**Kick-off: pipe welding positioner**

Pipe and flange shops need a floor-standing welding positioner that holds a pipe in a chuck, tilts it by hand and turns it under power beneath a fixed torch. They run the machines themselves and pay for repairs, so wearing parts must be ordinary trade items or replaceable with hand tools. It's a middle-priced product; cost matters, but not ahead of a machine that keeps working. We plan 300 a year.

**Work**
- Pipe passes right through: 245 mm clear hole.
- The chuck centres and grips outside diameters from 60 to 320 mm, with no loose key.
- Payload is 300 kg at every tilt, centred at the chuck face, with up to 150 N m of imbalance about the table's axis.
- Weld travel is 200 mm/min on every gripped diameter.

**Handling**
- Tilt runs from level to 90° either way. One hand does it at full load with no more than 100 N, a quarter turn takes under two minutes, and the work stays where it's left.
- The chuck face is no higher than 900 mm when level. Work 900 mm across must clear floor and frame when tilted upright towards the welder.
- Floor space is 1.2 m wide by 1.1 m deep, with the empty chuck swinging.
- The machine weighs under 300 kg, for a small forklift.

**Connections**
- Our separate control cabinet supplies three phases, 0 to 230 V at variable frequency, through an M17 power plug.
- Welding return is 300 A at 60% duty, on a cable lug with an M10 bolt. It must not run through bearings.
- The floor has M16 anchors. Expect spatter, grinding dust and gloves.

**Our shop**
We cut, weld and machine steel. The lathe swings only 280 mm; larger rounds go on the gantry mill. This volume won't pay for press dies.

**Design reasoning**

**Design decisions**

**1. Size the tilt for its worst angle.**
I estimate the tilting head at 192 kg, centred 86.6 mm above the tilt axis: 163 N m when upright. The payload sits 191 mm above the axis and adds 300 × 9.81 × 0.191 = 562 N m. With the 150 N m of imbalance at its worst angle, the peak is √(725² + 150²) = 740 N m. This number rules the machine.

**2. Hang the head between two pairs of posts.**
- A single column would leave both ends open, but its bearings would carry 492 kg at about 380 mm, or 1.8 kN m, all the time. Two pillow blocks 760 mm apart carry plain radial load.
- Trunnions level with the chuck face would remove the payload's 562 N m. The posts would then stand outside 900 mm work, and with gearbox and handwheel the machine would pass 1.2 m.
- So the axis runs through the housing under the table, 601.5 mm above the floor. The chuck face is then at 793 mm, and upright work has a radius of 511 mm over the front cross member.

The frame is welded from 80 mm square S235 tube, 3 mm thick in the rails and 5 mm in the posts. Tilted back and loaded, the centre of gravity lies about (300 × 191 + 192 × 87)/579 = 128 mm behind the axis; the rear feet are at 295 mm.

**3. Put a planetary stage between worm gearbox and trunnion.**
- A size 63 worm gearbox, 60:1, holds the load by itself, but carries about 200 N m. Connected directly it would be overloaded, and the crank would need 740/(60 × 0.40)/0.1025 = 301 N.
- A larger worm gearbox of the same ratio cures the overload, not the crank force.
- A sun of 17 teeth, four planets of 25 and a ring of 67 give 1 + 67/17 = 4.94:1. At an assumed efficiency of 0.93, the gearbox sees 740/(4.94 × 0.93) = 161 N m and the crank about 65 N. A 90° tilt takes 74 turns.

The ring gear is cut straight into the 15 mm plate that carries the gearbox, so the stage adds little width. Plate, planets and sun are 42CrMo4. Planets and sun have induction-hardened teeth; the plate stays at 30 HRC, as bought. The planets run on bronze bushes, a trade size.

A welded mount carries the gearbox 130 mm out from its 8 mm foot. Without it the handwheel would reach to 378 mm from the table's axis: wide-open jaws would pass it with 10 mm to spare, work wider than about 750 mm would meet it, and both could crush the cranking hand. With it the wheel stays 508 mm away. A fixed 4 mm guard on the mount, at 462 mm, stands between the hand and work of 450 mm radius, and leaves 47 mm beside the grip. A sleeve on the sun's shaft fills the way to the gearbox and keeps the teeth in mesh.

**4. Make the trunnions replaceable.**
Each turned 42CrMo4 trunnion sits in a Ø65 seat in a 12 mm side wall, backed by an 8 mm doubler. Five 12.9-grade M10 screws hold 5 × 45 kN × 0.15 × 22 mm = 742 N m by friction. That leaves no margin, and 100 N on the crank at the stop brings 1,130 N m. A 12 mm dowel takes the rest: 388/0.022 = 17.6 kN, or 156 N/mm² in shear.

**5. Stop the tilt on the side away from the gears.**
A bar across the housing's right side wall meets a steel block between the right posts at each end of the travel, 130 mm from the tilt axis. If someone leans on the crank with 100 N at the stop, hand and load together give about 1,860 N m, or 14.3 kN on the block. The right pillow block then carries 14.3 × 712/760 + 2.4 = 15.8 kN, and its static rating is 29 kN. The gearbox sees 100 × 0.1025 × 60 × 0.40 = 246 N m, over its 200, so its maker must confirm that short overload. A pin in the trunnion, at radius 56 mm, would be smaller, but would take 33 kN, could bend, and would put 33.2 × 805/760 + 2.4 = 38 kN on the pillow block. The bar is S355, as its 10 × 40 mm ends see 14,300 × 34/2,667 = 182 N/mm².

Two 10 mm dowels hold the lock plate with its bore clear of the trunnion. A brass-tipped M8 screw takes the gear backlash out of the head while welding, and is loosened before tilting.

**6. Turn the table on a slewing ring.**
A hollow spindle with two separate bearings would be taller, and each extra 10 mm adds 29 N m of tilt torque from the payload alone. A four-point ball ring with a 245 mm bore takes thrust, radial load and moment in 62 mm. Its outer ring carries 99 teeth of module 4.

**7. Match the motor to the reducer.**
- A 60 mm pipe needs 200/(π × 60) = 1.06 rpm; 320 mm needs 0.20 rpm. A 5:1 gearhead, a 40:1 worm reducer and an 18-tooth pinion make 1,100:1, so 1,300 rpm gives 1.18 rpm.
- The 60 W motor gives 0.44 N m. Times 5 × 0.95 × 40 × 0.54 that is 45 N m, the reducer's rating, and times 5.5 × 0.95 about 235 N m at the table, against 150 needed. A stronger motor could overload the reducer before the inverter trips.
- The 90 mm square motor lies flat in the 115 mm under the deck. The reducer's plate has slots for setting the backlash.

**8. Close the chuck with a scroll and fixed levers.**
Independent jaws grip odd shapes but must be centred one by one. The scroll moves all three together. Its 12.7 mm pitch gives a lead angle below 1°, so it holds its grip. The levers reach 37 mm beyond the table's edge. With about 2.7 kN per jaw and hardened points biting at a friction of 0.4, the grip along a pipe is 3 × 2,700 × 0.4 = 3,240 N.

**9. Give the welding current its own way out.**
A 25 × 32 mm copper-graphite brush presses on the table's bare underside. Its holder is insulated from the housing, and two 25 mm² leads run to the M10 lug. The motor cable goes from an inlet on the gearbox plate to the rear left post, hangs in a loop for the tilt, and plugs in under the housing. A 35 mm² strap bonds housing to frame.

**Making**

- Frame: sawn tube and laser-cut plate, MAG welded. Post caps are tapped after welding.
- Housing: mitred flat bar round a laser-cut deck. Ring seat and both trunnion seats are milled after welding, so distortion doesn't reach them.
- Tilt stop: sawn flat bar, welded to housing and frame.
- Gearbox mount: foot, tube, guard and flange, MAG welded. Both faces, the gearbox seat and the dowel holes are milled after welding.
- Guard and covers: laser-cut sheet, bent where needed; no special dies.
- Table and scroll: laser-cut, then milled on the gantry, as both exceed the lathe.
- Chuck body: sand-cast iron, with a web across the bore to hold it by; the web is cut out last.
- Jaws: C45, milled, induction hardened and ground.
- Trunnions, shafts, carrier and gear blanks: turned, all within 280 mm.
- Bought: pillow blocks, worm gearboxes, slewing ring, gear motor, handwheel, brush, inlets, keys, bushes and dowels.

**Assembly and service**

1. Weld, machine and paint frame, housing and gearbox mount.
2. Fit trunnions and slewing ring, then the motor drive from below. Key on the pinion and set the backlash.
3. Wire the motor and close the cover.
4. Slide on the pillow blocks, and lower the head onto the posts.
5. Fit the lock plate, then carrier, greased planets, and the sun with its sleeve. Slide gearbox, mount and plate over them as one unit.
6. Add handwheel, brush, table and chuck; connect lead and strap.

A hatch beside the pinion gives access for grease and backlash checks. The bottom cover comes off without unplugging the lead.

**Check against the brief**

- Payload: met by the tilt gearbox, at 161 of about 200 N m; the planetary teeth's strength must still be worked out. Missed by the grip: with the table level, 300 kg pulls 2,943 N along a pipe, against only 3,240 N. So thin a margin can drop the pipe: a built-in crank and pinion must turn the scroll, for 8.3 kN per jaw. Jaws, scroll and chuck body must be recalculated for it, and the pinion's room checked, as only 18 mm lies free beneath the scroll.
- Clear hole: met, 245 mm at the narrowest. With the table level, pipes wider than 100 mm can hang only about 435 mm below the housing before they meet the rear cross member.
- Grip range: met; the tips meet, and open to 360 mm.
- Tilt force: about 65 N by calculation; to be tested, as efficiencies are assumed.
- Tilt time and range: met; 74 s at one turn a second, 90° each way. The worm holds the position.
- Imbalance: met by the drive at top speed, 235 N m against 150. At 0.20 rpm the reducer needs an efficiency of 0.54 × 150/235 = 0.34, for its maker to confirm. Missed by the grip on pipes below about 93 mm (2 × 150/3,240), which slip first. At 8.3 kN per jaw, a 60 mm pipe holds 3 × 8,300 × 0.4 × 0.03 = 299 N m.
- Weld speed: top speed met. Steady running and motor cooling at 0.20 rpm are to be tested.
- Heights: met; face 793 mm, raised jaw ways 795 mm, upright work 1,020 mm across.
- Floor space: met; 1,191 mm wide, and 986 mm deep with the jaws wide open and swinging.
- Mass: about 279 kg estimated, 87 kg of it outside the head; to be weighed with the chuck's crank and pinion, which must fit in the last 21 kg. Forks don't fit the 10 mm under the frame, so lifting points must be added.
- Welding return: to be tested; 300 A over 800 mm² of brush is 0.38 A/mm². The M10 bolt and an insulating cover for the hanging lug aren't in the model yet; bare, it could touch the housing and load the bearing with current.
- Supply and anchors: met; 0.45 A through a 14 A M17 inlet, and four 18 mm holes for M16.
- Repairs: met. Wearing parts are trade items or come off with hand tools. The right pillow block slides off once the lock plate is away. New planet bushes alone would have to be pressed in and sized, so we supply spare planets with sized bushes in them.
- Spatter and dust: to be tested.
- Gloves: to be tried on crank and levers. The lock screw needs a hex key, so a clamping lever must replace it.
- Cost: not costed; to be priced at 300 a year before release.

**Weak grip**

The chuck's grip holds up release. The model that follows doesn't have the scroll's crank and pinion.

**Still open**
- The table isn't insulated from its bearing. A return clamp put anywhere but on the lug can send current through the balls. Insulation between table and slewing ring must be added.
- The slewing ring is built to order, so operators must expect to wait for a spare. We must stock rings, or ask the buyer whether that wait will do.

design.py (build123d, millimetres) builds the pieces and their assembly, and ends with product, the parts list, where each made piece names the folder of its shop programs. Its other words: bodies: what moves as one, the first standing still; joins: how the copies of a body hold; joints: a tree, each at 0 in the pose drawn; after: joints that move first; holds_by: the pair that keeps a setting, or hand, or load; stops: copies that meet at the end of a range; couples: gears, screws, belts and cables; followers: pushed along until they touch; springs: their two ends; cables: drawn only; order: each copy with the way it comes from, and how far; show: about six seconds of the product at work; comes_out: pulls right out; planet: wheels on a carrier; carries: the load of its use; yearly: how many are made in a year; spec: the ratings, loads, sizes and flows of such a product; drives: what moves each axis; tools: tool points with their payload; unit: two parts of one bought reducer or screw. Part 1 of 4:

FILE: design.py
"""Through-hole welding positioner hand tilt, motor-driven table, lever scroll chuck."""

import math
from types import SimpleNamespace

from build123d import *


# ---------------------------------------------------------------- pose
TILT_POSE = 3  # the table leans towards -y
TABLE_POSE = -6  # direction of the first jaw
LEVER_POSE = 24  # direction of the first lever
WHEEL_POSE = 170  # first spoke of the handwheel
TILT_LIMIT = 90  # each way from level

# ---------------------------------------------------------------- fasteners
PITCH = {3: 0.5, 4: 0.7, 5: 0.8, 6: 1, 8: 1.25, 10: 1.5, 16: 2}
TAP_DRILL = {3: 2.5, 4: 3.3, 5: 4.2, 6: 5, 8: 6.8, 10: 8.5, 16: 14}
CLEAR = {4: 4.5, 5: 5.5, 6: 6.6, 8: 9, 10: 11}
CAP_HEAD = {3: (5.5, 2.5), 5: (8.5, 4), 6: (10, 5), 8: (13, 6), 10: (16, 8), 16: (24, 14)}  # ISO 4762: head, key
BUTTON_HEAD = {4: (7.6, 2.2, 2.5), 5: (9.5, 2.75, 3), 6: (10.5, 3.3, 4)}  # ISO 7380: head, height, key
WASHER = {6: (6.4, 12, 1.6), 8: (8.4, 16, 1.6), 10: (10.5, 20, 2), 16: (17, 30, 3)}  # ISO 7089
SPRING_WASHER = (6.1, 11.8, 1.6)  # DIN 127 B, pressed flat
LOCK_WASHER = {5: (5.3, 10, 0.6), 6: (6.4, 11, 0.7)}  # DIN 6798 A; its teeth, which bite through the paint, are drawn flat
END_WASHER = (6.6, 30, 4)  # holds a hub on its shaft
SINK = 2.24  # ISO 10642 head over thread
COUNTERBORE = 17.5  # for M10
KEY_8 = SimpleNamespace(b=8, h=7, length=100, shaft=4, hub=3.3)  # DIN 6885 A
KEY_6 = SimpleNamespace(b=6, h=6, length=32, shaft=3.5, hub=2.8)  # DIN 6885 A
LEAD_IN = 0.5
SLIP = 0.02  # off a shaft that slides into its bore
PILOT = 0.2  # off a spigot that centres in a recess
PRESS = 0.03  # off a reamed hole that grips its pin
PIN_ROOM = 1.5  # under a pressed pin
WELD_GAP = 0.1

# ---------------------------------------------------------------- frame
TUBE = 80
RAIL_WALL, RAIL_CORNER = 3, 5
POST_WALL, POST_CORNER = 5, 7
TRACK = 760
RAIL_L, RAIL_REAR = 900, 335
PAD_T = 10
ANCHOR_D = 18  # for M16 anchors
CROSS_Y = (-255, 90)
CROSS_L = TRACK - TUBE
VENT_D = 6  # lets the welding gas out of a closed tube
POST_Y, POST_L = 80, 428
CAP_L, CAP_T = 240, 20
NUT_W, NUT_L, NUT_T = 25, 100, 15  # carries the threads for a side plate inside each post
GUSSET_T, GUSSET_FOOT, GUSSET_H, GUSSET_TOP, GUSSET_TOE = 10, 62, 110, 15, 48
RAIL_TOP = PAD_T + TUBE
CAP_TOP = RAIL_TOP + POST_L + CAP_T
FRAME_SIDE = (TRACK + TUBE) / 2

# pillow block UCP211
BLOCK = SimpleNamespace(height=63.5, length=219, width=60, bolts=171, hole=20, slot=25, foot=23, top=126, body=36, bore=55, seat=100,
                        inner=55.6, short=22.2, outer=25, rim=69, grub_in=9, grub_turns=(-170, -50), nipple_lean=-40)
AXIS_Z = CAP_TOP + BLOCK.height

# side plates, measured from the tilt axis
PLATE_T, PLATE_W, PLATE_LOW = 15, 160, -200
PLATE_SCREW_Y, PLATE_SCREW_Z = 60, (-172, -102)
PLATE_HOLE = 12  # lets a plate find its place on its gears or dowels before it is tightened
GEAR_PLATE_TOP = 108
LOCK_SHOULDER, LOCK_CROWN = 15, 57
PLATE_BORE = BLOCK.bore + 1  # clears the trunnion, so that only the pillow blocks carry it
LOCK_SCREW_L = 40
LOCK_TIP_D, LOCK_TIP_L, LOCK_TIP_OUT = 5, 5, 1.5  # brass, so that the journal isn't marked
STOP_BLOCK_L, STOP_BLOCK_W, STOP_BLOCK_H = 80, 2 * POST_Y - TUBE, 30  # fills the gap between the right posts
STOP_BLOCK_X, STOP_BLOCK_TOP = 328, -115  # its inner end, and its top from the tilt axis
STOP_BAR_T, STOP_BAR_L, STOP_BAR_H = 10, 290, 40  # on the right side wall; one of its ends meets the block at each end of the tilt
LOCK_DOWEL_D, LOCK_DOWEL_L, LOCK_DOWEL_OUT = 10, 40, 11  # ISO 8734; they hold the lock plate with its bore clear of the trunnion
LOCK_DOWEL_Y, LOCK_DOWEL_DOWN = 65, 11  # under the cap's top

# power inlets: one on the gearbox plate, one under the housing, on like plates
SOCKET_Z, SOCKET_WINDOW = -141, 27  # the window lets the lead's plug through
SOCKET_PLATE_W, SOCKET_PLATE_T, SOCKET_PLATE_NOSE, SOCKET_PLATE_TAIL = 66, 3, 17, 45
SOCKET_SCREW_X, SOCKET_SCREW_Y = 25, -39
FRAME_BOND_Z = 290  # over the rail: the bonding strap's screw in the rear left post
TIE_X, TIE_Z = -25, (AXIS_Z + SOCKET_Z - RAIL_TOP, FRAME_BOND_Z + 55)  # lead and strap are tied to that post, between the two posts

# ---------------------------------------------------------------- worm gearboxes: NMRV063 tilts, NMRV040 turns the table
TILT_BOX = SimpleNamespace(centres=63, length=144, below=72, above=102, width=103, face=53, boss=110, spigot=80, rise=2.5, circle=95, screw=8, deep=14, screws=8, start=0,
                           hub=112, sleeve=45, bore=28, key=KEY_8, worm=24, journal=25, cap=52, feet=(100, 85), ratio=60)
TURN_BOX = SimpleNamespace(centres=40, length=100, below=50, above=71.5, width=71, face=36.5, boss=87, spigot=60, rise=2, circle=75, screw=6, deep=10, screws=4, start=45,
                           hub=78, sleeve=30, bore=18, key=KEY_6, worm=18, journal=24, cap=40, feet=(70, 60), ratio=40)
SPACER_T, SPACER_W = 8, 150  # the foot of the gearbox mount; it closes the planetary stage
SUN_SLEEVE_D = 36
SPACER_HOLE = SUN_SLEEVE_D + 4
MOUNT_L, MOUNT_D, MOUNT_BORE = 130, 70, 50  # holds the handwheel clear of work 900 wide
MOUNT_FLANGE_D, MOUNT_FLANGE_T, MOUNT_SEAT_D, MOUNT_RECESS = 115, 12, TILT_BOX.spigot + 0.05, 3
CRANK_GUARD_AT, CRANK_GUARD_T = 19, 4  # over the foot
CRANK_GUARD = [(45, -45), (45, 45), (-110, 213), (-275, 213), (-275, -85), (-110, -85)]  # between the cranking hand and the work
SPACER_DOWEL_D, SPACER_DOWEL_L, SPACER_DOWEL_Y, SPACER_DOWEL_Z = 6, 20, 52, -67  # ISO 8734
TILT_BOX_X = FRAME_SIDE + PLATE_T + SPACER_T + MOUNT_L + TILT_BOX.face
INPUT_D, INPUT_SHOULDER, INPUT_L = 19, 90, 40
INPUT_COVER, INPUT_COVER_T, INPUT_COVER_SCREWS = 62, 5, 48
OIL_PLUG_D, OIL_PLUG_H, OIL_PLUG_KEY = 16, 2, 6
OIL_PLUG_FRONT, OIL_PLUG_TOP = (26, -10), (21, -11)  # on the end face and the top of the tilt gearbox
CASE_PAD, CASE_PAD_AT = (18, 24), (26, 16)
TILT_BOLT_CIRCLE, TILT_BOLT_ANGLES = 162, (-40, 40, 65, 90, 115, 140, 220)

WHEEL_D, WHEEL_RIM, WHEEL_DISH, WHEEL_HUB_D, WHEEL_HUB_L = 235, 14, 67, 38, 42
GRIP_D, GRIP_L = 20, 88

# ---------------------------------------------------------------- planetary stage from the tilt gearbox to its trunnion; its ring gear is cut in the gearbox plate
TILT_MODULE, SUN_TEETH, PLANET_TEETH, PLANETS, TILT_BACKLASH = 2, 17, 25, 4, 0.1  # backlash off each wheel
ANNULUS_TEETH = SUN_TEETH + 2 * PLANET_TEETH
ANNULUS_TIP = 0.75  # modules: short tips clear the planets' roots
ANNULUS_BORE = TILT_MODULE * (ANNULUS_TEETH - 2 * ANNULUS_TIP)
STAGE_RATIO = 1 + ANNULUS_TEETH / SUN_TEETH
PLANET_CIRCLE = TILT_MODULE * (SUN_TEETH + PLANET_TEETH)
PLANET_W, STAGE_GAP = 12, 0.5  # the gap lies beside each turning face and over each sunk head
TOOTH_LEAD_IN, TOOTH_BEVEL = 0.8, 3  # along and down the ends of the teeth, which slide into mesh
BUSH_BORE, BUSH_D, BUSH_PLAY = 16, 18, 0.05  # ISO 3547
CARRIER_D, CARRIER_T, CARRIER_SKIRT_D, CARRIER_SKIRT_T = 110, 8, 140, 1.5  # the skirt keeps grease in and spatter out
CARRIER_RECESS_D, CARRIER_RECESS = CARRIER_SKIRT_D + 2 * STAGE_GAP, CARRIER_SKIRT_T + 2 * STAGE_GAP
CARRIER_DOWEL_D, CARRIER_DOWEL_L, CARRIER_CIRCLE, CARRIER_DOWELS, CARRIER_TAP = 10, 30, 36, 4, 16  # ISO 8734
STAGE_DOWEL_PLAY = 0.03
PLANET_X = FRAME_SIDE + CARRIER_RECESS  # the inner faces of sun, planets and ring gear
SUN_KEY_AT = TILT_BOX_X - PLANET_X
SUN_W, SUN_L = PLANET_W + STAGE_GAP, SUN_KEY_AT + TILT_BOX.hub / 2 - 1
SUN_SLEEVE_L = SUN_KEY_AT - TILT_BOX.hub / 2 - SUN_W

# ---------------------------------------------------------------- housing, heights over the tilt axis
HOUSING_X, HOUSING_Y, END_FLAT, SIDE_FLAT = 325, 240, 165, 96  # half sizes
WALL_T, WALL_H, DECK_TOP = 12, 130, 57
WALL_LOW = DECK_TOP - WALL_H
SIDE_TURN = math.degrees(math.atan2(HOUSING_X - END_FLAT, HOUSING_Y - SIDE_FLAT))  # from a side wall to a corner wall
CORNER_WALL_L = math.hypot(HOUSING_X - END_FLAT, HOUSING_Y - SIDE_FLAT)
THROUGH_D = 245
DECK_T, RECESS = 15, 2
DECK_LOW = DECK_TOP - DECK_T
LINER_T, LINER_H = 5, DECK_LOW - WALL_LOW
RIB_T, RIB_H = 10, 90
RIB_L = HOUSING_Y - WALL_T - THROUGH_D / 2 - LINER_T - 2 * WELD_GAP
DOUBLER = (84, 100, 8)
GUARD_X, GUARD_Y, GUARD_CUT, GUARD_H, GUARD_T, GUARD_BEND = 283, 233, 143, 54, 2, 2
HATCH, HATCH_WINDOW, HATCH_SCREWS = (166, 44), (130, 34), 150  # beside the pinion, to set its backlash and grease the teeth
DRAIN_D, DRAIN_X, DRAIN_Y, DECK_SCREW_X = 8, 287, 42, 291  # two holes and a screw at the guard's right foot

# bottom cover
COVER_T, COVER_INSET = 2, 1
COVER_END_SCREWS, COVER_SIDE_SCREWS = (-130, 0, 130), (-65, 65)
COVER_GAP, GREASE_WAY_D = 0.5, 18
VENT_SLOT, VENT_PITCH, VENT_COUNT, VENT_AT = (50, 5), 12, 6, ((-60, 180), (-200, -130))
HEAD_SOCKET_X = WALL_T / 2 - HOUSING_X - SOCKET_SCREW_Y

# Each trunnion is held in a seat in its side wall by 12.9 screws and a dowel; both seats are milled in line after the housing is welded.
COLLAR_D, COLLAR_L = 65, TRACK / 2 - BLOCK.short - HOUSING_X
SEAT_DEEP, SEAT_PLAY, TRUNNION_CIRCLE, TRUNNION_SCREWS, TRUNNION_TAP = 4, 0.06, 44, 5, 22
DOWEL_D, DOWEL_L, DOWEL_DEEP, DOWEL_PLAY = 12, 40, 24, 0.1  # ISO 8734
GEAR_JOURNAL_END = PLANET_X - STAGE_GAP - CARRIER_T - HOUSING_X
LOCK_JOURNAL_END = FRAME_SIDE + PLATE_T + 4 - HOUSING_X

# ---------------------------------------------------------------- table drive
MODULE, RING_TEETH, PINION_TEETH, BACKLASH = 4, 99, 18, 0.1  # backlash off each wheel
GEAR_CENTRES = MODULE * (RING_TEETH + PINION_TEETH) / 2
PINION_ANGLE, MOTOR_HEADING = 200, 58
RING_H, RING_STEP, RING_FACE, INNER_RING_H = 62, 7, 40, 57
RACE_D, RACE_GAP, RACE_Z, BALL_D, BALLS = 317, 2, 31, 16, 48
SEAL_Z, SEAL_T, SEAL_DEEP = (10, 51), 3, 2
INNER_CIRCLE, OUTER_CIRCLE, RING_SCREWS, RING_PILOT_D = 280, 352, 12, 380
RING_COUNTERBORE = 13
GREASE_R, GREASE_ANGLE = 146, 15
FIXTURE_CIRCLE, FIXTURE_D = 444, 9  # hold the deck while its seat is milled
RING_SEAT, RING_SEAT_D = DECK_TOP - RECESS, RACE_D - RACE_GAP
PINION_W, PINION_BORE, PINION_LOW = 42, 20, 61
SHAFT_COLLAR_D, SHAFT_HOLE = 28, 34
DRIVE_PLATE_T, DRIVE_RECESS = 12, 3
DRIVE_SEAT_D = TURN_BOX.spigot + PILOT
DRIVE_PLATE = [(-44, -80), (58, -80), (58, 98), (19, 98), (-44, 43)]
DRIVE_SCREWS, DRIVE_SLOT = [(-30, -64), (30, -64), (24, 83), (44, 83)], 13
SLOT_ANGLE = PINION_ANGLE - 180 - MOTOR_HEADING  # the slots point at the table axis
TURN_BOX_Z = DECK_LOW - DRIVE_PLATE_T - TURN_BOX.face
SHAFT_SEAT_L = TURN_BOX.hub - 0.5
SHAFT_COLLAR_L = PINION_LOW - TURN_BOX_Z - TURN_BOX.hub / 2
SHAFT_L = SHAFT_SEAT_L + SHAFT_COLLAR_L + PINION_W - 0.5
SHAFT_KEYS = ((TURN_BOX.bore, SHAFT_SEAT_L - 24), (PINION_BORE, SHAFT_L - PINION_W / 2))  # seat, middle of its key
MOTOR = SimpleNamespace(square=90, circle=104, flange_at=70, flange=10, gearhead=60, body=100, cowl=30, spigot=34, shaft=15, ratio=5, rpm=1300, lead_at=140)
STRIP_AT, HEAD_EARTH_AT = (165, 116), (85, 122)  # beside the motor
STRIP = SimpleNamespace(poles=4, pitch=11.5, length=45, width=21, height=17.5, hole=3.6, tube=6.2, bore=4.1, screw=3.5, head=5.6, screws_y=5.4, wire_z=4.3, body=8.2)
TABLE_RATIO = MOTOR.ratio * TURN_BOX.ratio * RING_TEETH / PINION_TEETH

# ---------------------------------------------------------------- table and chuck
TABLE_D, TABLE_T, TABLE_EDGE, TABLE_COUNTERBORE = 600, 22, 2, 11  # its screws lie under the chuck
TABLE_LAND, TABLE_LAND_D = 1.5, RING_SEAT_D - 1  # the unmachined land that shields the race
TABLE_LOW = RING_SEAT + RING_H - RECESS
CHUCK_LOW = TABLE_LOW + TABLE_T - RECESS
CHUCK_D, CHUCK_BORE, CHUCK_H, CHUCK_RIM_Z, CHUCK_EDGE = 500, THROUGH_D, 56, 27, 1  # heights over the foot of its hub
CHUCK_FOOT_D, CHUCK_HUB_D, CHUCK_SKIRT_D, CHUCK_SHOULDER_Z, CHUCK_ROOF_Z = 300, 330, 475, 20, 39.2
WAY_W, WAY_H = 72, 2
SLOT_NECK, SLOT_W, SLOT_FLOOR_Z, SLOT_ROOF_Z = 15, 25, 33, 48
CHUCK_CIRCLE, CHUCK_COUNTERBORE, JAWS = 280, 12, 3
OILER_D, OILER_L, OILER_R, OILER_ANGLE = 10, 12, 194, -60
OILER_SEAT = OILER_D - PRESS
RETAINER_D, RETAINER_T, RETAINER_CIRCLE, RETAINER_SCREWS = 356, 4, 315, 6
RETAINER_BORE = CHUCK_FOOT_D + 1
SCROLL_D, SCROLL_T, SCROLL_BASE, SCROLL_PLAY = 473, 19, 13, 0.2
SCROLL_PITCH, RIDGE_W, RIDGE_R, RIDGE_TURNS, SPIRAL_ARCS = 12.7, 6, 169, 5, 6
LEVER_W, LEVER_T, LEVER_ROOT, LEVER_TIP, LEVER_SCREW_R = 30, 8, 182, 337, (194, 224)
JAW_W, JAW_STEPS = 26, ((35, 100), (109, 68), (188, 36))  # end and top of each step, over the teeth
JAW_L, JAW_BEVEL, JAW_PLAY = JAW_STEPS[-1][0], 7, 0.1
SERRATION_PITCH, SERRATION_DEEP, SERRATION_LOW, SERRATION_ROWS = 4, 1.8, 9, 23  # crossed 90 degree grooves leave points on the nose
JAW_Z = SLOT_FLOOR_Z + 0.5
TOOTH_H, TOOTH_W, TOOTH_FLANK_R, FIRST_TOOTH, JAW_TEETH = 5.9, 6.5, 100, 10.5, 14
JAW_GROOVE = (SLOT_ROOF_Z - JAW_Z - JAW_PLAY / 2, CHUCK_H + WAY_H - JAW_Z + JAW_PLAY / 2)
JAW_R = RIDGE_R + SCROLL_PITCH * ((TABLE_POSE - LEVER_POSE) / 360 + 0.5 - 8) - FIRST_TOOTH  # the tips, with the ninth tooth at the scroll's start
JAW_SHUT_R = (JAW_W / 2 - JAW_BEVEL) / math.tan(math.radians(60))  # where the three tips meet
JAW_OPEN_R = 180

# ---------------------------------------------------------------- earth brush, heights over the tilt axis
INSULATOR_W, INSULATOR_H, INSULATOR_T, INSULATOR_LOW = 70, 80, 10, 30
INSULATOR_SCREW_X, INSULATOR_SCREW_Z = 25, 42
HOLDER_W, HOLDER_DEEP, HOLDER_H, HOLDER_LOW, HOLDER_BACK = 40, 38, 32, 78, 9
HOLDER_SCREW_Z = (86, 102)
HOLDER_VENT_D, HOLDER_VENT_PITCH, HOLDER_VENT_Z = 3, 8, 17
BRUSH_W, BRUSH_T, BRUSH_L, BRUSH_EDGE = 32, 25, 60, 1  # IEC 60136
BRUSH_PLAY, BRUSH_CORNER, BRUSH_TRAVEL = 0.2, 0.5, 15
BRACKET_W, BRACKET_T, BRACKET_LOW, BRACKET_FOOT, BRACKET_BEND = 24, 3, 10, 37, 4
BRACKET_H = HOLDER_LOW + HOLDER_H - BRACKET_LOW
BRUSH_OUT = BRACKET_T + HOLDER_BACK + (BRUSH_T + BRUSH_PLAY) / 2  # from the insulator to the brush's middle
BRUSH_Y = -HOUSING_Y - INSULATOR_T - BRUSH_OUT
SPRING_D, SPRING_WIRE, SPRING_COILS, SPRING_FREE = 20, 1.6, 11, 78
SPRING_L = TABLE_LOW - BRUSH_L - BRACKET_LOW - BRACKET_T
GUIDE_D, GUIDE_L, GUIDE_EDGE, GUIDE_TAP = 16, 26, 1, 10
LUG_Z, LEAD_D = -72, 7

CABLE_D, CORE_D, STRAP_D = 9, 2.6, 10  # 4 x 1.5 mm2 with a screen, one of its cores, 35 mm2
SOCKET = SimpleNamespace(thread=20, panel=8, mate=17, front=20, flange=24, flange_t=2.5, body=21, back=32, inside=14, insert=16, cup=11,
                         circle=6.5, pin=2, pin_tip=15, earth_tip=17, nut=23, nut_t=3, cap_t=2)  # M17 power connector, 3 poles and earth
PLUG = SimpleNamespace(body=21, neck=14, end=60, nut=22, nut_low=11, nut_top=30)  # heights as on its socket
TIE = SimpleNamespace(hole=6.5, stem=6.3, barb=7.5, nose=4, slit=2, base=12, base_t=2, head=6, out=12, band=5, band_t=1.3)  # push-in cable tie
WELD_LUG = SimpleNamespace(hole=10.5, palm=18.5, t=2.6, length=46, tube=12.4, bore=9.8, barrel=18)  # 50 mm2, M10
BOND_LUG = SimpleNamespace(hole=6.4, palm=16, t=2.4, length=39, tube=10.6, bore=8.2, barrel=15)  # 35 mm2, M6
EARTH_LUG = SimpleNamespace(hole=5.3, palm=10, t=0.8, length=19, tube=3.3, bore=1.8, barrel=5)  # 0.5 to 1.5 mm2, M5

UP = (Align.CENTER, Align.CENTER, Align.MIN)
DOWN = (Align.CENTER, Align.CENTER, Align.MAX)


# ================================================================ shared features
def polar(r, angle):
    return r * math.cos(math.radians(angle)), r * math.sin(math.radians(angle))


def round_of(diameter, count, start=0):
    return [polar(diameter / 2, start + 360 * k / count) for k in range(count)]


def facing(at, z_dir, x_dir=None):
    return Location(Plane(origin=at, x_dir=x_dir, z_dir=z_dir))


def point_of(d):
    """Length of a 118 degree drill point."""
    return d / 2 / math.tan(math.radians(59))


def pilot_depth(d, depth):
    return depth + 2 * PITCH[d]


def blind_hole(d, depth):
    Cylinder(d / 2, depth, align=DOWN, mode=Mode.SUBTRACT)
    with Locations((0, 0, -depth)):
        Cone(0, d / 2, point_of(d), align=DOWN, mode=Mode.SUBTRACT)


def tapped_hole(d, depth):
    Cylinder(d / 2, depth, align=DOWN, mode=Mode.SUBTRACT)
    blind_hole(TAP_DRILL[d], pilot_depth(d, depth))


def sunk_hole(d, depth, below=0):
    CounterSinkHole(CLEAR[d] / 2, SINK * d / 2 + below, depth, counter_sink_angle=90)


def turned(outline, mode=Mode.ADD):
    """Revolves an outline of (radius, z) about Z."""
    with BuildSketch(Plane.XZ) as section:
        Polygon(*outline, align=None)
    revolve(section.sketch, axis=Axis.Z, mode=mode)


def keyway(key, d, at):
    """A closed keyway on the +x side of a shaft along Z."""
    with BuildSketch(Plane.YZ.offset(d / 2 - key.shaft)) as slot:
        with Locations((0, at)):
            SlotOverall(key.length, key.b, rotation=90)
    extrude(slot.sketch, amount=key.h, dir=(1, 0, 0), mode=Mode.SUBTRACT)


def keyed_bore(key, d, length):
    Cylinder(d / 2, length, mode=Mode.SUBTRACT)
    Box(d / 2 + key.hub, key.b, length, align=(Align.MIN, Align.CENTER, Align.CENTER), mode=Mode.SUBTRACT)


def octagon(inset):
    """The housing's plan, so far inside its outer faces."""
    x, y = HOUSING_X - inset, HOUSING_Y - inset
    side = SIDE_FLAT - inset * math.tan(math.radians(SIDE_TURN / 2))
    end = END_FLAT - inset * math.tan(math.radians(45 - SIDE_TURN / 2))
    half = [(x, -side), (x, side), (end, y), (-end, y)]
    return half + [(-a, -b) for a, b in half]


def beside_pinion(x, y):
    """A point of the drive's plan (x along the motor, y outward) in the housing's plan."""
    p = Pos(*polar(GEAR_CENTRES, PINION_ANGLE)) * Rot(0, 0, MOTOR_HEADING) * Pos(x, y)
    return p.position.X, p.position.Y


def gear_outline(teeth, flank_points, module=MODULE, backlash=BACKLASH, addendum=1, dedendum=1.25):
    """Involute teeth of 20 degrees, the first one on +x."""
    pitch_r = module * teeth / 2
    base_r, tip_r, root_r = pitch_r * math.cos(math.radians(20)), pitch_r + addendum * module, pitch_r - dedendum * module

    def half(r):
        involute = lambda a: math.tan(a) - a
        return math.degrees((math.pi * module / 2 - backlash) / (2 * pitch_r) + involute(math.radians(20)) - involute(math.acos(min(base_r / r, 1))))

    low = max(base_r, root_r)
    radii = [low + (tip_r - low) * k / (flank_points - 1) for k in range(flank_points)]
    with BuildSketch() as outline:
        with BuildLine():
            for k in range(teeth):
                at, step = 360 * k / teeth, 360 / teeth
                foot = half(low) if low == root_r else 0.42 * step
                for side in (-1, 1):
                    flank = [polar(r, at + side * half(r)) for r in radii]
                    ThreePointArc(*flank) if flank_points == 3 else Spline(*flank)
                    if low > root_r:  # the fillet that the hob leaves
                        ThreePointArc(flank[0], polar(root_r + 0.22 * module, at + side * 1.1 * half(low)), polar(root_r, at + side * foot))
                ThreePointArc(polar(tip_r, at - half(tip_r)), polar(tip_r, at), polar(tip_r, at + half(tip_r)))
                ThreePointArc(polar(root_r, at + foot), polar(root_r, at + step / 2), polar(root_r, at + step - foot))
        make_face()
    return outline.sketch


# ================================================================ frame
def tube_section(plane, wall, corner):
    with BuildSketch(plane) as section:
        RectangleRounded(TUBE, TUBE, corner)
        RectangleRounded(TUBE - 2 * wall, TUBE - 2 * wall, corner - wall, mode=Mode.SUBTRACT)
    return section.sketch


ANCHOR_X = (RAIL_L - TUBE) / 2
RAIL_VENTS = [RAIL_L / 2 - RAIL_REAR + end * POST_Y for end in (-1, 1)]  # under the posts


def make_rail():
    with BuildPart() as rail:
        extrude(tube_section(Plane.YZ, RAIL_WALL, RAIL_CORNER), amount=RAIL_L / 2, both=True)
        for end in (-1, 1):  # sloped open ends give a spanner its way to the anchors
            split(bisect_by=Plane(origin=(end * ANCHOR_X, 0, 0), z_dir=(-end, 0, -1)))
        with Locations((-ANCHOR_X, 0, -TUBE / 2), (ANCHOR_X, 0, -TUBE / 2)):
            Cylinder(ANCHOR_D / 2, 4 * RAIL_WALL, mode=Mode.SUBTRACT)
        with Locations(*[(x, 0, TUBE / 2) for x in RAIL_VENTS]):
            Cylinder(VENT_D / 2, 4 * RAIL_WALL, mode=Mode.SUBTRACT)
    return rail.part


def make_foot_pad():
    with BuildPart() as pad:
        with BuildSketch():
            RectangleRounded(TUBE, TUBE, 2)
            Circle(ANCHOR_D / 2, mode=Mode.SUBTRACT)
        extrude(amount=PAD_T)
    return pad.part


def make_cross_member():
    with BuildPart() as cross:
        extrude(tube_section(Plane.YZ, RAIL_WALL, RAIL_CORNER), amount=CROSS_L / 2, both=True)
        with Locations((0, 0, -TUBE / 2)):
            Cylinder(VENT_D / 2, 4 * RAIL_WALL, mode=Mode.SUBTRACT)
    return cross.part


def plate_screw_holes(hand):
    return [(hand * (POST_Y - PLATE_SCREW_Y), AXIS_Z + z - RAIL_TOP) for z in PLATE_SCREW_Z]


def make_post(hand):
    """Its +x face carries a side plate; the other post of the pair stands on the side of hand."""
    with BuildPart() as post:
        extrude(tube_section(Plane.XY, POST_WALL, POST_CORNER), amount=POST_L)
        with Locations(Plane.YZ.offset(TUBE / 2)):
            with Locations(*plate_screw_holes(hand)):
                Hole(CLEAR[10] / 2, 2 * POST_WALL)
    return post.part


TIE_SEATS = [facing((TIE_X, TUBE / 2, z), (0, 1, 0), (1, 0, 0)) for z in TIE_Z]


def make_cable_post():
    with BuildPart() as post:
        add(make_post(1))
        with Locations(facing((TUBE / 2, 0, FRAME_BOND_Z), (1, 0, 0))):
            Hole(6 / 2, 2 * POST_WALL)
        with Locations(*TIE_SEATS):
            Hole(TIE.hole / 2, 2 * POST_WALL)
    return post.part


NUT_Z = sum(PLATE_SCREW_Z) / 2
NUT_HOLES = [(0, z - NUT_Z) for z in PLATE_SCREW_Z]


def make_nut_plate():
    with BuildPart() as plate:
        Box(NUT_W, NUT_L, NUT_T, align=UP)
        with Locations(*NUT_HOLES):
            Hole(10 / 2)
    return plate.part


def make_post_cap():
    with BuildPart() as cap:
        with BuildSketch():
            RectangleRounded(CAP_L, TUBE, POST_CORNER)
        extrude(amount=CAP_T)
        with GridLocations(BLOCK.bolts, 0, 2, 1):
            Hole(16 / 2)
    return cap.part


LOCK_DOWEL_SEAT, LOCK_DOWEL_HOLE, LOCK_DOWEL_DEEP = LOCK_DOWEL_D - PRESS, LOCK_DOWEL_D + DOWEL_PLAY, LOCK_DOWEL_L - LOCK_DOWEL_OUT
CAP_DOWELS = [(side * LOCK_DOWEL_Y, -TUBE / 2, CAP_T - LOCK_DOWEL_DOWN) for side in (-1, 1)]
LOCK_DOWELS = [(side * LOCK_DOWEL_Y, -BLOCK.height - LOCK_DOWEL_DOWN) for side in (-1, 1)]


def make_lock_cap():
    with BuildPart() as cap:
        add(make_post_cap())
        with Locations(*[facing(p, (0, -1, 0)) for p in CAP_DOWELS]):
            blind_hole(LOCK_DOWEL_SEAT, LOCK_DOWEL_DEEP + PIN_ROOM)
    return cap.part


def make_gusset():
    with BuildPart() as gusset:
        with BuildSketch():
            Polygon((0, 0), (GUSSET_FOOT, 0), (GUSSET_FOOT, GUSSET_TOE), (GUSSET_TOP, GUSSET_H), (0, GUSSET_H), align=None)
        extrude(amount=GUSSET_T)
    return gusset.part


PLATE_SCREWS = [(side * PLATE_SCREW_Y, z) for side in (-1, 1) for z in PLATE_SCREW_Z]
TILT_BOLTS = [polar(TILT_BOLT_CIRCLE / 2, a) for a in TILT_BOLT_ANGLES]
SPACER_SCREWS = round_of(TILT_BOX.circle, TILT_BOX.screws)
SPACER_DOWELS = [(side * SPACER_DOWEL_Y, SPACER_DOWEL_Z) for side in (-1, 1)]
SPACER_DOWEL_SEAT, SPACER_DOWEL_HOLE = SPACER_DOWEL_D - PRESS, SPACER_DOWEL_D + STAGE_DOWEL_PLAY
SOCKET_SCREWS = [(side * SOCKET_SCREW_X, SOCKET_SCREW_Y) for side in (-1, 1)]
SOCKET_TAPS = [(x, SOCKET_Z + y) for x, y in SOCKET_SCREWS]


def annulus_opening():
    """The ring gear's bore with its tooth gaps."""
    return gear_outline(ANNULUS_TEETH, 3, TILT_MODULE, -TILT_BACKLASH, 1.25, ANNULUS_TIP)


def make_gearbox_plate():
    with BuildPart() as plate:
        with BuildSketch():
            with Locations((0, (GEAR_PLATE_TOP + PLATE_LOW) / 2)):
                RectangleRounded(PLATE_W, GEAR_PLATE_TOP - PLATE_LOW, 3)
            with Locations((0, SOCKET_Z)):
                Circle(SOCKET_WINDOW / 2, mode=Mode.SUBTRACT)
        extrude(amount=PLATE_T)
        extrude(annulus_opening(), amount=PLATE_T, mode=Mode.SUBTRACT)
        recess, bore, mouth = CARRIER_RECESS_D / 2, ANNULUS_BORE / 2, CARRIER_RECESS + TOOTH_LEAD_IN
        turned([(0, 0), (recess + LEAD_IN, 0), (recess, LEAD_IN), (recess, CARRIER_RECESS), (bore + TOOTH_LEAD_IN, CARRIER_RECESS), (bore - 1, mouth + 1), (0, mouth + 1)], Mode.SUBTRACT)
        with Locations(*SPACER_DOWELS):
            Hole(SPACER_DOWEL_HOLE / 2)
        with Locations(*SOCKET_TAPS):
            Hole(6 / 2)
        with Locations(*PLATE_SCREWS):
            Hole(PLATE_HOLE / 2)
        with Locations(*TILT_BOLTS):
            Hole(CLEAR[8] / 2)
    return plate.part


def make_gearbox_spacer():
    with BuildPart() as spacer:
        with BuildSketch():
            with Locations((0, TILT_BOX.above)):
                RectangleRounded(SPACER_W, TILT_BOX.above + SPACER_W / 2, 4, align=(Align.CENTER, Align.MAX))
            Circle(SPACER_HOLE / 2, mode=Mode.SUBTRACT)
        extrude(amount=SPACER_T)
        with Locations(*TILT_BOLTS):
            Hole(8 / 2)
        with Locations(*SPACER_DOWELS):
            Hole(SPACER_DOWEL_SEAT / 2)
    return spacer.part


def make_mount_tube():
    return make_washer(MOUNT_BORE, MOUNT_D, MOUNT_L - MOUNT_FLANGE_T)


def make_mount_flange():
    with BuildPart() as flange:
        Cylinder(MOUNT_FLANGE_D / 2, MOUNT_FLANGE_T, align=UP)
        seat, floor = MOUNT_SEAT_D / 2, MOUNT_FLANGE_T - MOUNT_RECESS  # NMRV063 output spigot
        turned([(0, floor), (seat, floor), (seat, MOUNT_FLANGE_T - LEAD_IN), (seat + LEAD_IN, MOUNT_FLANGE_T), (0, MOUNT_FLANGE_T)], Mode.SUBTRACT)
        Hole(MOUNT_BORE / 2)
        with Locations(*SPACER_SCREWS):  # NMRV063 output face
            Hole(CLEAR[8] / 2)
    return flange.part


def make_crank_guard():
    with BuildPart() as guard:
        with BuildSketch() as plan:
            Polygon(*CRANK_GUARD, align=None)
            fillet(plan.vertices(), 8)
            Circle(MOUNT_D / 2 + WELD_GAP, mode=Mode.SUBTRACT)
        extrude(amount=CRANK_GUARD_T)
    return guard.part


def make_stop_block():
    with BuildPart() as block:
        Box(STOP_BLOCK_L, STOP_BLOCK_W, STOP_BLOCK_H, align=(Align.MIN, Align.CENTER, Align.MAX))
    return block.part


def make_stop_bar():
    with BuildPart() as bar:
        Box(STOP_BAR_T, STOP_BAR_L, STOP_BAR_H, align=(Align.MIN, Align.CENTER, Align.MIN))
    return bar.part


def make_lock_plate():
    edge = PLATE_W / 2
    rise = math.atan2(LOCK_SHOULDER, edge) + math.acos(LOCK_CROWN / math.hypot(edge, LOCK_SHOULDER))
    x, y = LOCK_CROWN * math.cos(rise), LOCK_CROWN * math.sin(rise)
    with BuildPart() as plate:
        with BuildSketch():
            with BuildLine():
                Polyline((-x, y), (-edge, LOCK_SHOULDER), (-edge, PLATE_LOW), (edge, PLATE_LOW), (edge, LOCK_SHOULDER), (x, y))
                ThreePointArc((x, y), (0, LOCK_CROWN), (-x, y))
            make_face()
            Circle(PLATE_BORE / 2, mode=Mode.SUBTRACT)
        extrude(amount=PLATE_T)
        Cone(PLATE_BORE / 2 + LEAD_IN, PLATE_BORE / 2, LEAD_IN, align=UP, mode=Mode.SUBTRACT)
        with Locations(*PLATE_SCREWS):
            Hole(PLATE_HOLE / 2)
        with Locations(*LOCK_DOWELS):
            Cylinder(LOCK_DOWEL_HOLE / 2, LOCK_DOWEL_OUT + PIN_ROOM, align=UP, mode=Mode.SUBTRACT)
            Cone(LOCK_DOWEL_HOLE / 2 + LEAD_IN, LOCK_DOWEL_HOLE / 2, LEAD_IN, align=UP, mode=Mode.SUBTRACT)
        with Locations(facing((0, LOCK_CROWN, PLATE_T / 2), (0, 1, 0))):
            Hole(8 / 2, LOCK_CROWN)
    return plate.part


def make_socket_plate():
    with BuildPart() as plate:
        with BuildSketch():
            with Locations((0, SOCKET_PLATE_NOSE)):
                RectangleRounded(SOCKET_PLATE_W, SOCKET_PLATE_NOSE + SOCKET_PLATE_TAIL, 3, align=(Align.CENTER, Align.MAX))
            Circle(SOCKET.thread / 2 + 0.1, mode=Mode.SUBTRACT)  # M20 panel hole of the inlet
            with Locations(*SOCKET_SCREWS):
                Circle(CLEAR[6] / 2, mode=Mode.SUBTRACT)
        extrude(amount=SOCKET_PLATE_T)
    return plate.part


# ================================================================ housing
SIDE_MITRE, END_MITRE = SIDE_TURN / 2, 45 - SIDE_TURN / 2
COVER_TAP = 15
SIDE_TAPS = (*COVER_SIDE_SCREWS, -SOCKET_SCREW_X, SOCKET_SCREW_X)
DOWEL_HOLE, *TRUNNION_HOLES = round_of(TRUNNION_CIRCLE, TRUNNION_SCREWS + 1)  # x points up
TRUNNION_SEAT = facing((0, 0, -WALL_LOW), (0, -1, 0), (0, 0, 1))  # on a side wall


def wall_bar(length, start_mitre, end_mitre):
    """Flat bar on edge; y = 0 is its outer face, z = 0 its lower edge."""
    with BuildPart() as bar:
        with BuildSketch():
            Polygon((-length / 2, 0), (length / 2, 0), (length / 2 - WALL_T * math.tan(math.radians(end_mitre)), WALL_T),
                    (-length / 2 + WALL_T * math.tan(math.radians(start_mitre)), WALL_T), align=None)
        extrude(amount=WALL_H)
    return bar.part


def make_corner_wall():
    return wall_bar(CORNER_WALL_L, END_MITRE, SIDE_MITRE)


def make_side_wall():
    with BuildPart() as wall:
        add(wall_bar(2 * SIDE_FLAT, SIDE_MITRE, SIDE_MITRE))
        with Locations(TRUNNION_SEAT):
            Hole(COLLAR_D / 2, SEAT_DEEP)
            Cone(COLLAR_D / 2, COLLAR_D / 2 + LEAD_IN, LEAD_IN, align=DOWN, mode=Mode.SUBTRACT)
            with Locations(*TRUNNION_HOLES):
                Hole(CLEAR[10] / 2)
            with Locations(DOWEL_HOLE):
                Hole((DOWEL_D + DOWEL_PLAY) / 2)
        with Locations(*[facing((x, WALL_T / 2, 0), (0, 0, -1)) for x in SIDE_TAPS]):
            tapped_hole(6, COVER_TAP)
    return wall.part


def make_rear_wall():
    with BuildPart() as wall:
        add(wall_bar(2 * END_FLAT, END_MITRE, END_MITRE))
        with Locations(*[facing((x, WALL_T / 2, 0), (0, 0, -1)) for x in COVER_END_SCREWS]):
            tapped_hole(6, COVER_TAP)
    return wall.part


def make_front_wall():
    with BuildPart() as wall:
        add(make_rear_wall())
        with Locations(*[facing((side * INSULATOR_SCREW_X, 0, INSULATOR_SCREW_Z - WALL_LOW), (0, -1, 0)) for side in (-1, 1)]):
            Hole(6 / 2)
    return wall.part


INNER_HOLES = round_of(INNER_CIRCLE, RING_SCREWS)
OUTER_HOLES = round_of(OUTER_CIRCLE, RING_SCREWS, 180 / RING_SCREWS)
STRIP_SCREWS = [(STRIP_AT[0], STRIP_AT[1] + side * STRIP.pitch) for side in (-1, 1)]
STRIP_TAP, EARTH_TAP = 9, 10
FIXTURE_HOLES = round_of(FIXTURE_CIRCLE, 4, 45)
DRAINS = [(DRAIN_X, side * DRAIN_Y) for side in (-1, 1)]


def make_deck():
    with BuildPart() as deck:
        with BuildSketch():
            Polygon(*octagon(WALL_T + WELD_GAP), align=None)
            with Locations(beside_pinion(0, 0)):
                Circle(SHAFT_HOLE / 2, mode=Mode.SUBTRACT)
        extrude(amount=DECK_T)
        seat, floor = RING_SEAT_D / 2, DECK_T - RECESS  # the recess centres the slewing ring
        turned([(0, 0), (THROUGH_D / 2, 0), (THROUGH_D / 2, floor), (seat, floor), (seat, DECK_T - LEAD_IN), (seat + LEAD_IN, DECK_T), (0, DECK_T)], Mode.SUBTRACT)
        with Locations(*INNER_HOLES):
            Hole(10 / 2)
        with Locations(*[beside_pinion(*p) for p in DRIVE_SCREWS]):
            Hole(8 / 2)
        with Locations(polar(GREASE_R, GREASE_ANGLE)):
            Hole(6 / 2)
        with Locations(*FIXTURE_HOLES):
            Hole(FIXTURE_D / 2)
        with Locations(*DRAINS):
            Hole(DRAIN_D / 2)
        with Locations((DECK_SCREW_X, 0)):
            Hole(5 / 2)
        with Locations(*[facing(beside_pinion(*p), (0, 0, -1)) for p in STRIP_SCREWS]):
            tapped_hole(3, STRIP_TAP)
        with Locations(facing(beside_pinion(*HEAD_EARTH_AT), (0, 0, -1))):
            tapped_hole(5, EARTH_TAP)
    return deck.part


LINER_SEAM = 0.5  # degrees left open for the weld


def make_liner():
    with BuildPart() as liner:
        with BuildSketch(Plane.XZ):
            with Locations((THROUGH_D / 2, 0)):
                Rectangle(LINER_T, LINER_H, align=Align.MIN)
        revolve(axis=Axis.Z, revolution_arc=360 - LINER_SEAM)
    return liner.part


def make_rib():
    with BuildPart() as rib:
        with BuildSketch() as plan:
            Rectangle(RIB_L, RIB_H, align=Align.MIN)
            chamfer(plan.vertices().group_by(Axis.Y)[0], 10)  # clears the deck's welds
        extrude(amount=RIB_T)
    return rib.part


def make_doubler():
    with BuildPart() as doubler:
        with BuildSketch():
            RectangleRounded(DOUBLER[0], DOUBLER[1], 10)
        extrude(amount=DOUBLER[2])
        with Locations(*TRUNNION_HOLES):
            Hole(CLEAR[10] / 2)
        with Locations(DOWEL_HOLE):
            Hole((DOWEL_D + DOWEL_PLAY) / 2)
    return doubler.part


def guard_path(inset):
    x, y, skew = GUARD_X - inset, GUARD_Y - inset, inset * math.tan(math.radians(22.5))
    end, side = GUARD_X - GUARD_CUT - skew, GUARD_Y - GUARD_CUT - skew
    return [(WELD_GAP, -y), (end, -y), (x, -side), (x, side), (end, y), (WELD_GAP, y)]


def make_guard_half():
    with BuildPart() as guard:
        with BuildSketch():
            with BuildLine():
                FilletPolyline(*guard_path(0), radius=GUARD_BEND + GUARD_T)
                FilletPolyline(*guard_path(GUARD_T), radius=GUARD_BEND)
                for end in (0, -1):
                    Line(guard_path(0)[end], guard_path(GUARD_T)[end])
            make_face()
        extrude(amount=GUARD_H)
    return guard.part


HATCH_SEAT = facing((GUARD_X, 0, GUARD_H / 2), (1, 0, 0), (0, 1, 0))
HATCH_HOLES = [(side * HATCH_SCREWS / 2, 0) for side in (-1, 1)]
HATCH_CORNER = 5


def make_hatch_guard():
    with BuildPart() as guard:
        add(make_guard_half())
        with BuildSketch(HATCH_SEAT):
            RectangleRounded(*HATCH_WINDOW, HATCH_CORNER)
            with Locations(*HATCH_HOLES):
                Circle(4 / 2)
        extrude(amount=-GUARD_T, mode=Mode.SUBTRACT)
    return guard.part


def make_hatch():
    with BuildPart() as hatch:
        with BuildSketch():
            RectangleRounded(*HATCH, HATCH_CORNER)
            with Locations(*HATCH_HOLES):
                Circle(CLEAR[4] / 2, mode=Mode.SUBTRACT)
        extrude(amount=COVER_T)
    return hatch.part


COVER_SCREWS = [(x, side * (HOUSING_Y - WALL_T / 2)) for side in (-1, 1) for x in COVER_END_SCREWS]
COVER_SCREWS += [(side * (HOUSING_X - WALL_T / 2), y) for side in (-1, 1) for y in COVER_SIDE_SCREWS]


def make_cover():
    with BuildPart() as cover:
        with BuildSketch() as plan:
            Polygon(*octagon(0), align=None)
            fillet(plan.vertices(), 3)
            Circle(THROUGH_D / 2 + COVER_INSET, mode=Mode.SUBTRACT)
            with Locations(*COVER_SCREWS):
                Circle(CLEAR[6] / 2, mode=Mode.SUBTRACT)
            with Locations((-HOUSING_X, 0)):  # it comes off past the inlet's plate
                RectangleRounded(2 * (SOCKET_PLATE_NOSE + SOCKET_PLATE_TAIL + COVER_GAP), SOCKET_PLATE_W + 2 * COVER_GAP, 3, mode=Mode.SUBTRACT)
            with Locations(polar(GREASE_R, GREASE_ANGLE)):  # for the grease gun
                Circle(GREASE_WAY_D / 2, mode=Mode.SUBTRACT)
            with Locations(*VENT_AT):  # air for the motor's fan, in and out
                with GridLocations(VENT_PITCH, 0, VENT_COUNT, 1):
                    SlotOverall(*VENT_SLOT, rotation=90, mode=Mode.SUBTRACT)
        extrude(amount=COVER_T)
    return cover.part


def trunnion_outline(steps):
    """(radius, z) from the inner end outward; z = 0 is the wall's outer face. steps: (diameter, end)."""
    r, c = (COLLAR_D - SEAT_PLAY) / 2, 2 * LEAD_IN
    outline, start = [(0, -SEAT_DEEP), (r - LEAD_IN, -SEAT_DEEP)], LEAD_IN - SEAT_DEEP
    for d, end in [(2 * r, COLLAR_L), *steps]:
        outline += [(d / 2, start), (d / 2, end - c), (d / 2 - c, end)]
        start = end
    return outline + [(0, start)]


JOURNAL_D, GEAR_SEAT_D = BLOCK.bore - SLIP, TILT_BOX.bore - SLIP  # slide into the UCP211 bore and the NMRV063 hollow output
LOCK_STEPS = [(JOURNAL_D, LOCK_JOURNAL_END)]
GEAR_STEPS = [(JOURNAL_D, GEAR_JOURNAL_END)]
DOWEL_SEAT = DOWEL_D - PRESS
CARRIER_HOLES = round_of(CARRIER_CIRCLE, CARRIER_DOWELS, 180 / CARRIER_DOWELS)

CARRIER_DOWEL_SEAT, CARRIER_DOWEL_HOLE = CARRIER_DOWEL_D - PRESS, CARRIER_DOWEL_D + STAGE_DOWEL_PLAY
CARRIER_DOWEL_DEEP = CARRIER_DOWEL_L - CARRIER_T + STAGE_GAP


def trunnion_blank(steps):
    with BuildPart() as blank:
        turned(trunnion_outline(steps))
        with Locations(*[facing((*p, -SEAT_DEEP), (0, 0, -1)) for p in TRUNNION_HOLES]):
            tapped_hole(10, TRUNNION_TAP)
        with Locations(facing((*DOWEL_HOLE, -SEAT_DEEP), (0, 0, -1))):
            blind_hole(DOWEL_SEAT, DOWEL_DEEP + PIN_ROOM)
    return blank.part


def make_lock_trunnion():
    return trunnion_blank(LOCK_STEPS)


def make_gear_trunnion():
    with BuildPart() as trunnion:
        add(trunnion_blank(GEAR_STEPS))
        with Locations((0, 0, GEAR_JOURNAL_END)):
            tapped_hole(8, CARRIER_TAP)
            with Locations(*CARRIER_HOLES):
                blind_hole(CARRIER_DOWEL_SEAT, CARRIER_DOWEL_DEEP + PIN_ROOM)
    return trunnion.part


# ================================================================ planetary stage of the tilt
STUD_D, STUD_L = BUSH_BORE - BUSH_PLAY, PLANET_W + STAGE_GAP
STUDS = round_of(PLANET_CIRCLE, PLANETS)
PLANET_BORE = BUSH_D - PRESS
SUN_TIP_D, PLANET_TIP_D = (TILT_MODULE * (teeth + 2) for teeth in (SUN_TEETH, PLANET_TEETH))
SUN_LEAD_IN = 1.5


def tip_chamfer(tip_d, z, inward):
    """Cuts the lead-in on a gear's face at z."""
    r = tip_d / 2
    turned([(r - TOOTH_BEVEL, z), (r + TOOTH_BEVEL, z), (r + TOOTH_BEVEL, z + 2 * inward * TOOTH_LEAD_IN)], Mode.SUBTRACT)


def carrier_outline():
    hub, skirt, step = CARRIER_D / 2, CARRIER_SKIRT_D / 2, CARRIER_T - CARRIER_SKIRT_T
    return [(0, 0), (hub - LEAD_IN, 0), (hub, LEAD_IN), (hub, step), (skirt, step), (skirt, CARRIER_T), (0, CARRIER_T)]


def make_planet_carrier():
    r = STUD_D / 2
    with BuildPart() as carrier:
        turned(carrier_outline())
        with Locations(*[(*p, CARRIER_T) for p in STUDS]):
            Cylinder(r, STUD_L, align=UP)
        chamfer(carrier.edges().group_by(Axis.Z)[-1], LEAD_IN)
        with Locations(*CARRIER_HOLES):
            Hole(CARRIER_DOWEL_HOLE / 2)
        with Locations((0, 0, CARRIER_T)):
            sunk_hole(8, CARRIER_T, STAGE_GAP)
    return carrier.part


def make_planet():
    with BuildPart() as planet:
        extrude(gear_outline(PLANET_TEETH, 7, TILT_MODULE, TILT_BACKLASH), amount=PLANET_W)
        tip_chamfer(PLANET_TIP_D, 0, 1)
        tip_chamfer(PLANET_TIP_D, PLANET_W, -1)
        Hole(PLANET_BORE / 2)
        with Locations(facing((0, 0, 0), (0, 0, -1)), Pos(0, 0, PLANET_W)):
            Cone(PLANET_BORE / 2, PLANET_BORE / 2 + LEAD_IN, LEAD_IN, align=DOWN, mode=Mode.SUBTRACT)
    return planet.part


def make_sun_sleeve():
    """Fills the way from the sun's teeth to the gearbox's hollow output."""
    return make_washer(TILT_BOX.bore + PILOT, SUN_SLEEVE_D, SUN_SLEEVE_L)


def make_sun_shaft():
    """Its teeth are shut in between the carrier and the sleeve."""
    with BuildPart() as sun:
        Cylinder(GEAR_SEAT_D / 2, SUN_L, align=UP)
        chamfer(sun.edges().group_by(Axis.Z)[-1], SUN_LEAD_IN)
        extrude(gear_outline(SUN_TEETH, 7, TILT_MODULE, TILT_BACKLASH), amount=SUN_W)
        tip_chamfer(SUN_TIP_D, 0, 1)
        keyway(KEY_8, TILT_BOX.bore, SUN_KEY_AT)
    return sun.part


# ================================================================ table drive
def make_drive_plate():
    with BuildPart() as plate:
        with BuildSketch() as plan:
            Polygon(*DRIVE_PLATE, align=None)
            fillet(plan.vertices(), 5)
            Circle(SHAFT_HOLE / 2, mode=Mode.SUBTRACT)
            with Locations(*DRIVE_SCREWS):  # the slots set the backlash
                SlotOverall(DRIVE_SLOT, CLEAR[8], rotation=SLOT_ANGLE, mode=Mode.SUBTRACT)
        extrude(amount=DRIVE_PLATE_T)
        seat = DRIVE_SEAT_D / 2  # centres the NMRV040 by its spigot
        turned([(0, 0), (seat + LEAD_IN, 0), (seat, LEAD_IN), (seat, DRIVE_RECESS), (0, DRIVE_RECESS)], Mode.SUBTRACT)
        with Locations((0, 0, DRIVE_PLATE_T)):
            with PolarLocations(TURN_BOX.circle / 2, TURN_BOX.screws, TURN_BOX.start):  # NMRV040 output face
                sunk_hole(6, DRIVE_PLATE_T)
    return plate.part


SHAFT_TAP = 16


def shaft_outline():
    low, top, collar, c = (TURN_BOX.bore - SLIP) / 2, (PINION_BORE - SLIP) / 2, SHAFT_COLLAR_D / 2, LEAD_IN
    a, b = SHAFT_SEAT_L, SHAFT_SEAT_L + SHAFT_COLLAR_L
    return [(0, 0), (low - c, 0), (low, c), (low, a), (collar - c, a), (collar, a + c), (collar, b - c), (collar - c, b), (top, b), (top, SHAFT_L - c), (top - c, SHAFT_L), (0, SHAFT_L)]


def make_end_washer():
    return make_washer(*END_WASHER)


def make_pinion_shaft():
    with BuildPart() as shaft:
        turned(shaft_outline())
        for d, at in SHAFT_KEYS:
            keyway(KEY_6, d, at)
        with Locations(facing((0, 0, 0), (0, 0, -1)), Pos(0, 0, SHAFT_L)):
            tapped_hole(6, SHAFT_TAP)
    return shaft.part


BORE_LEAD_IN = 0.8
KEYWAY_TOP, KEYWAY_CORNER = PINION_BORE / 2 + KEY_6.hub, 0.5  # round corners, for the quench


def make_pinion():
    with BuildPart() as pinion:
        extrude(gear_outline(PINION_TEETH, 7), amount=PINION_W)
        Hole(PINION_BORE / 2)
        with BuildSketch():
            RectangleRounded(KEYWAY_TOP, KEY_6.b, KEYWAY_CORNER, align=(Align.MIN, Align.CENTER))
        extrude(amount=PINION_W, mode=Mode.SUBTRACT)
        with Locations(facing((0, 0, 0), (0, 0, -1)), Pos(0, 0, PINION_W)):
            Cone(PINION_BORE / 2, PINION_BORE / 2 + BORE_LEAD_IN, BORE_LEAD_IN, align=DOWN, mode=Mode.SUBTRACT)
    return pinion.part


# ================================================================ table and chuck
CHUCK_HOLES = round_of(CHUCK_CIRCLE, JAWS, 180 / JAWS)
RETAINER_HOLES = round_of(RETAINER_CIRCLE, RETAINER_SCREWS, 180 / RETAINER_SCREWS)
RETAINER_TAP, LEVER_TAP = 12, 8


def make_table():
    bore, rim, below, above, c = THROUGH_D / 2, TABLE_D / 2, RING_PILOT_D / 2, CHUCK_FOOT_D / 2, LEAD_IN
    with BuildPart() as table:
        # recesses centre it on the slewing ring, and the chuck on it
        turned([(bore, -TABLE_LAND), (TABLE_LAND_D / 2, -TABLE_LAND), (TABLE_LAND_D / 2, RECESS), (below, RECESS), (below, c), (below + c, 0), (rim - c, 0), (rim, c), (rim, TABLE_T - TABLE_EDGE), (rim - TABLE_EDGE, TABLE_T),
                (above + c, TABLE_T), (above, TABLE_T - c), (above, TABLE_T - RECESS), (bore, TABLE_T - RECESS)])
        with Locations((0, 0, TABLE_T)):
            with Locations(*OUTER_HOLES):
                CounterBoreHole(CLEAR[10] / 2, COUNTERBORE / 2, TABLE_COUNTERBORE)
        with Locations(*CHUCK_HOLES):
            Hole(10 / 2)
    return table.part


def make_chuck_body():
    bore, rim, foot, hub, skirt = CHUCK_BORE / 2, CHUCK_D / 2, (CHUCK_FOOT_D - PILOT) / 2, (CHUCK_HUB_D - SCROLL_PLAY) / 2, CHUCK_SKIRT_D / 2
    top, c = CHUCK_H + WAY_H, LEAD_IN
    with BuildPart() as body:
        turned([(bore, 0), (foot - c, 0), (foot, c), (foot, CHUCK_SHOULDER_Z), (hub - c, CHUCK_SHOULDER_Z), (hub, CHUCK_SHOULDER_Z + c), (hub, CHUCK_ROOF_Z),
                (skirt, CHUCK_ROOF_Z), (skirt, CHUCK_RIM_Z), (rim, CHUCK_RIM_Z), (rim, CHUCK_H - CHUCK_EDGE), (rim - CHUCK_EDGE - WAY_H, top), (bore, top)])
        with BuildSketch(Plane.XY.offset(CHUCK_H)):  # the cast face between the raised ways
            Circle(CHUCK_D)
            with PolarLocations(rim / 2, JAWS):
                Rectangle(rim, WAY_W, mode=Mode.SUBTRACT)
        extrude(amount=WAY_H, mode=Mode.SUBTRACT)
        with PolarLocations(CHUCK_D / 2, JAWS):  # T-slots
            with Locations((0, 0, SLOT_FLOOR_Z)):
                Box(CHUCK_D - bore, SLOT_W, SLOT_ROOF_Z - SLOT_FLOOR_Z, align=UP, mode=Mode.SUBTRACT)
                Box(CHUCK_D - bore, SLOT_NECK, top, align=UP, mode=Mode.SUBTRACT)
        with Locations((0, 0, CHUCK_H)):
            with Locations(*CHUCK_HOLES):
                CounterBoreHole(CLEAR[10] / 2, COUNTERBORE / 2, CHUCK_COUNTERBORE)
            with Locations(polar(OILER_R, OILER_ANGLE)):
                Hole(OILER_SEAT / 2)
        with Locations(*[facing((x, y, CHUCK_SHOULDER_Z), (0, 0, -1)) for x, y in RETAINER_HOLES]):
            tapped_hole(6, RETAINER_TAP)
    return body.part


def spiral_arc(k, shift=0):
    """Centre and radius of the k-th arc of the ridge's middle line, the involute of a small hexagon; shift moves it outward."""
    step, turn = SCROLL_PITCH / SPIRAL_ARCS, 360 / SPIRAL_ARCS
    return Vector(polar(step, turn * (k + 2))), RIDGE_R + step * (k + 0.5) + shift


def spiral_point(k, part, shift=0):
    centre, r = spiral_arc(k, shift)
    return centre + Vector(polar(r, 360 / SPIRAL_ARCS * (k + part)))


LEVER_HOLES = [polar(r, 360 * k / JAWS) for k in range(JAWS) for r in LEVER_SCREW_R]
RIDGE_ARCS = RIDGE_TURNS * SPIRAL_ARCS
CHIP_D = 5
CHIP_HOLES = [tuple(spiral_point(2 * SPIRAL_ARCS + k, 0, SCROLL_PITCH / 2))[:2] for k in range(1, SPIRAL_ARCS, 2)]  # let dirt out of the groove
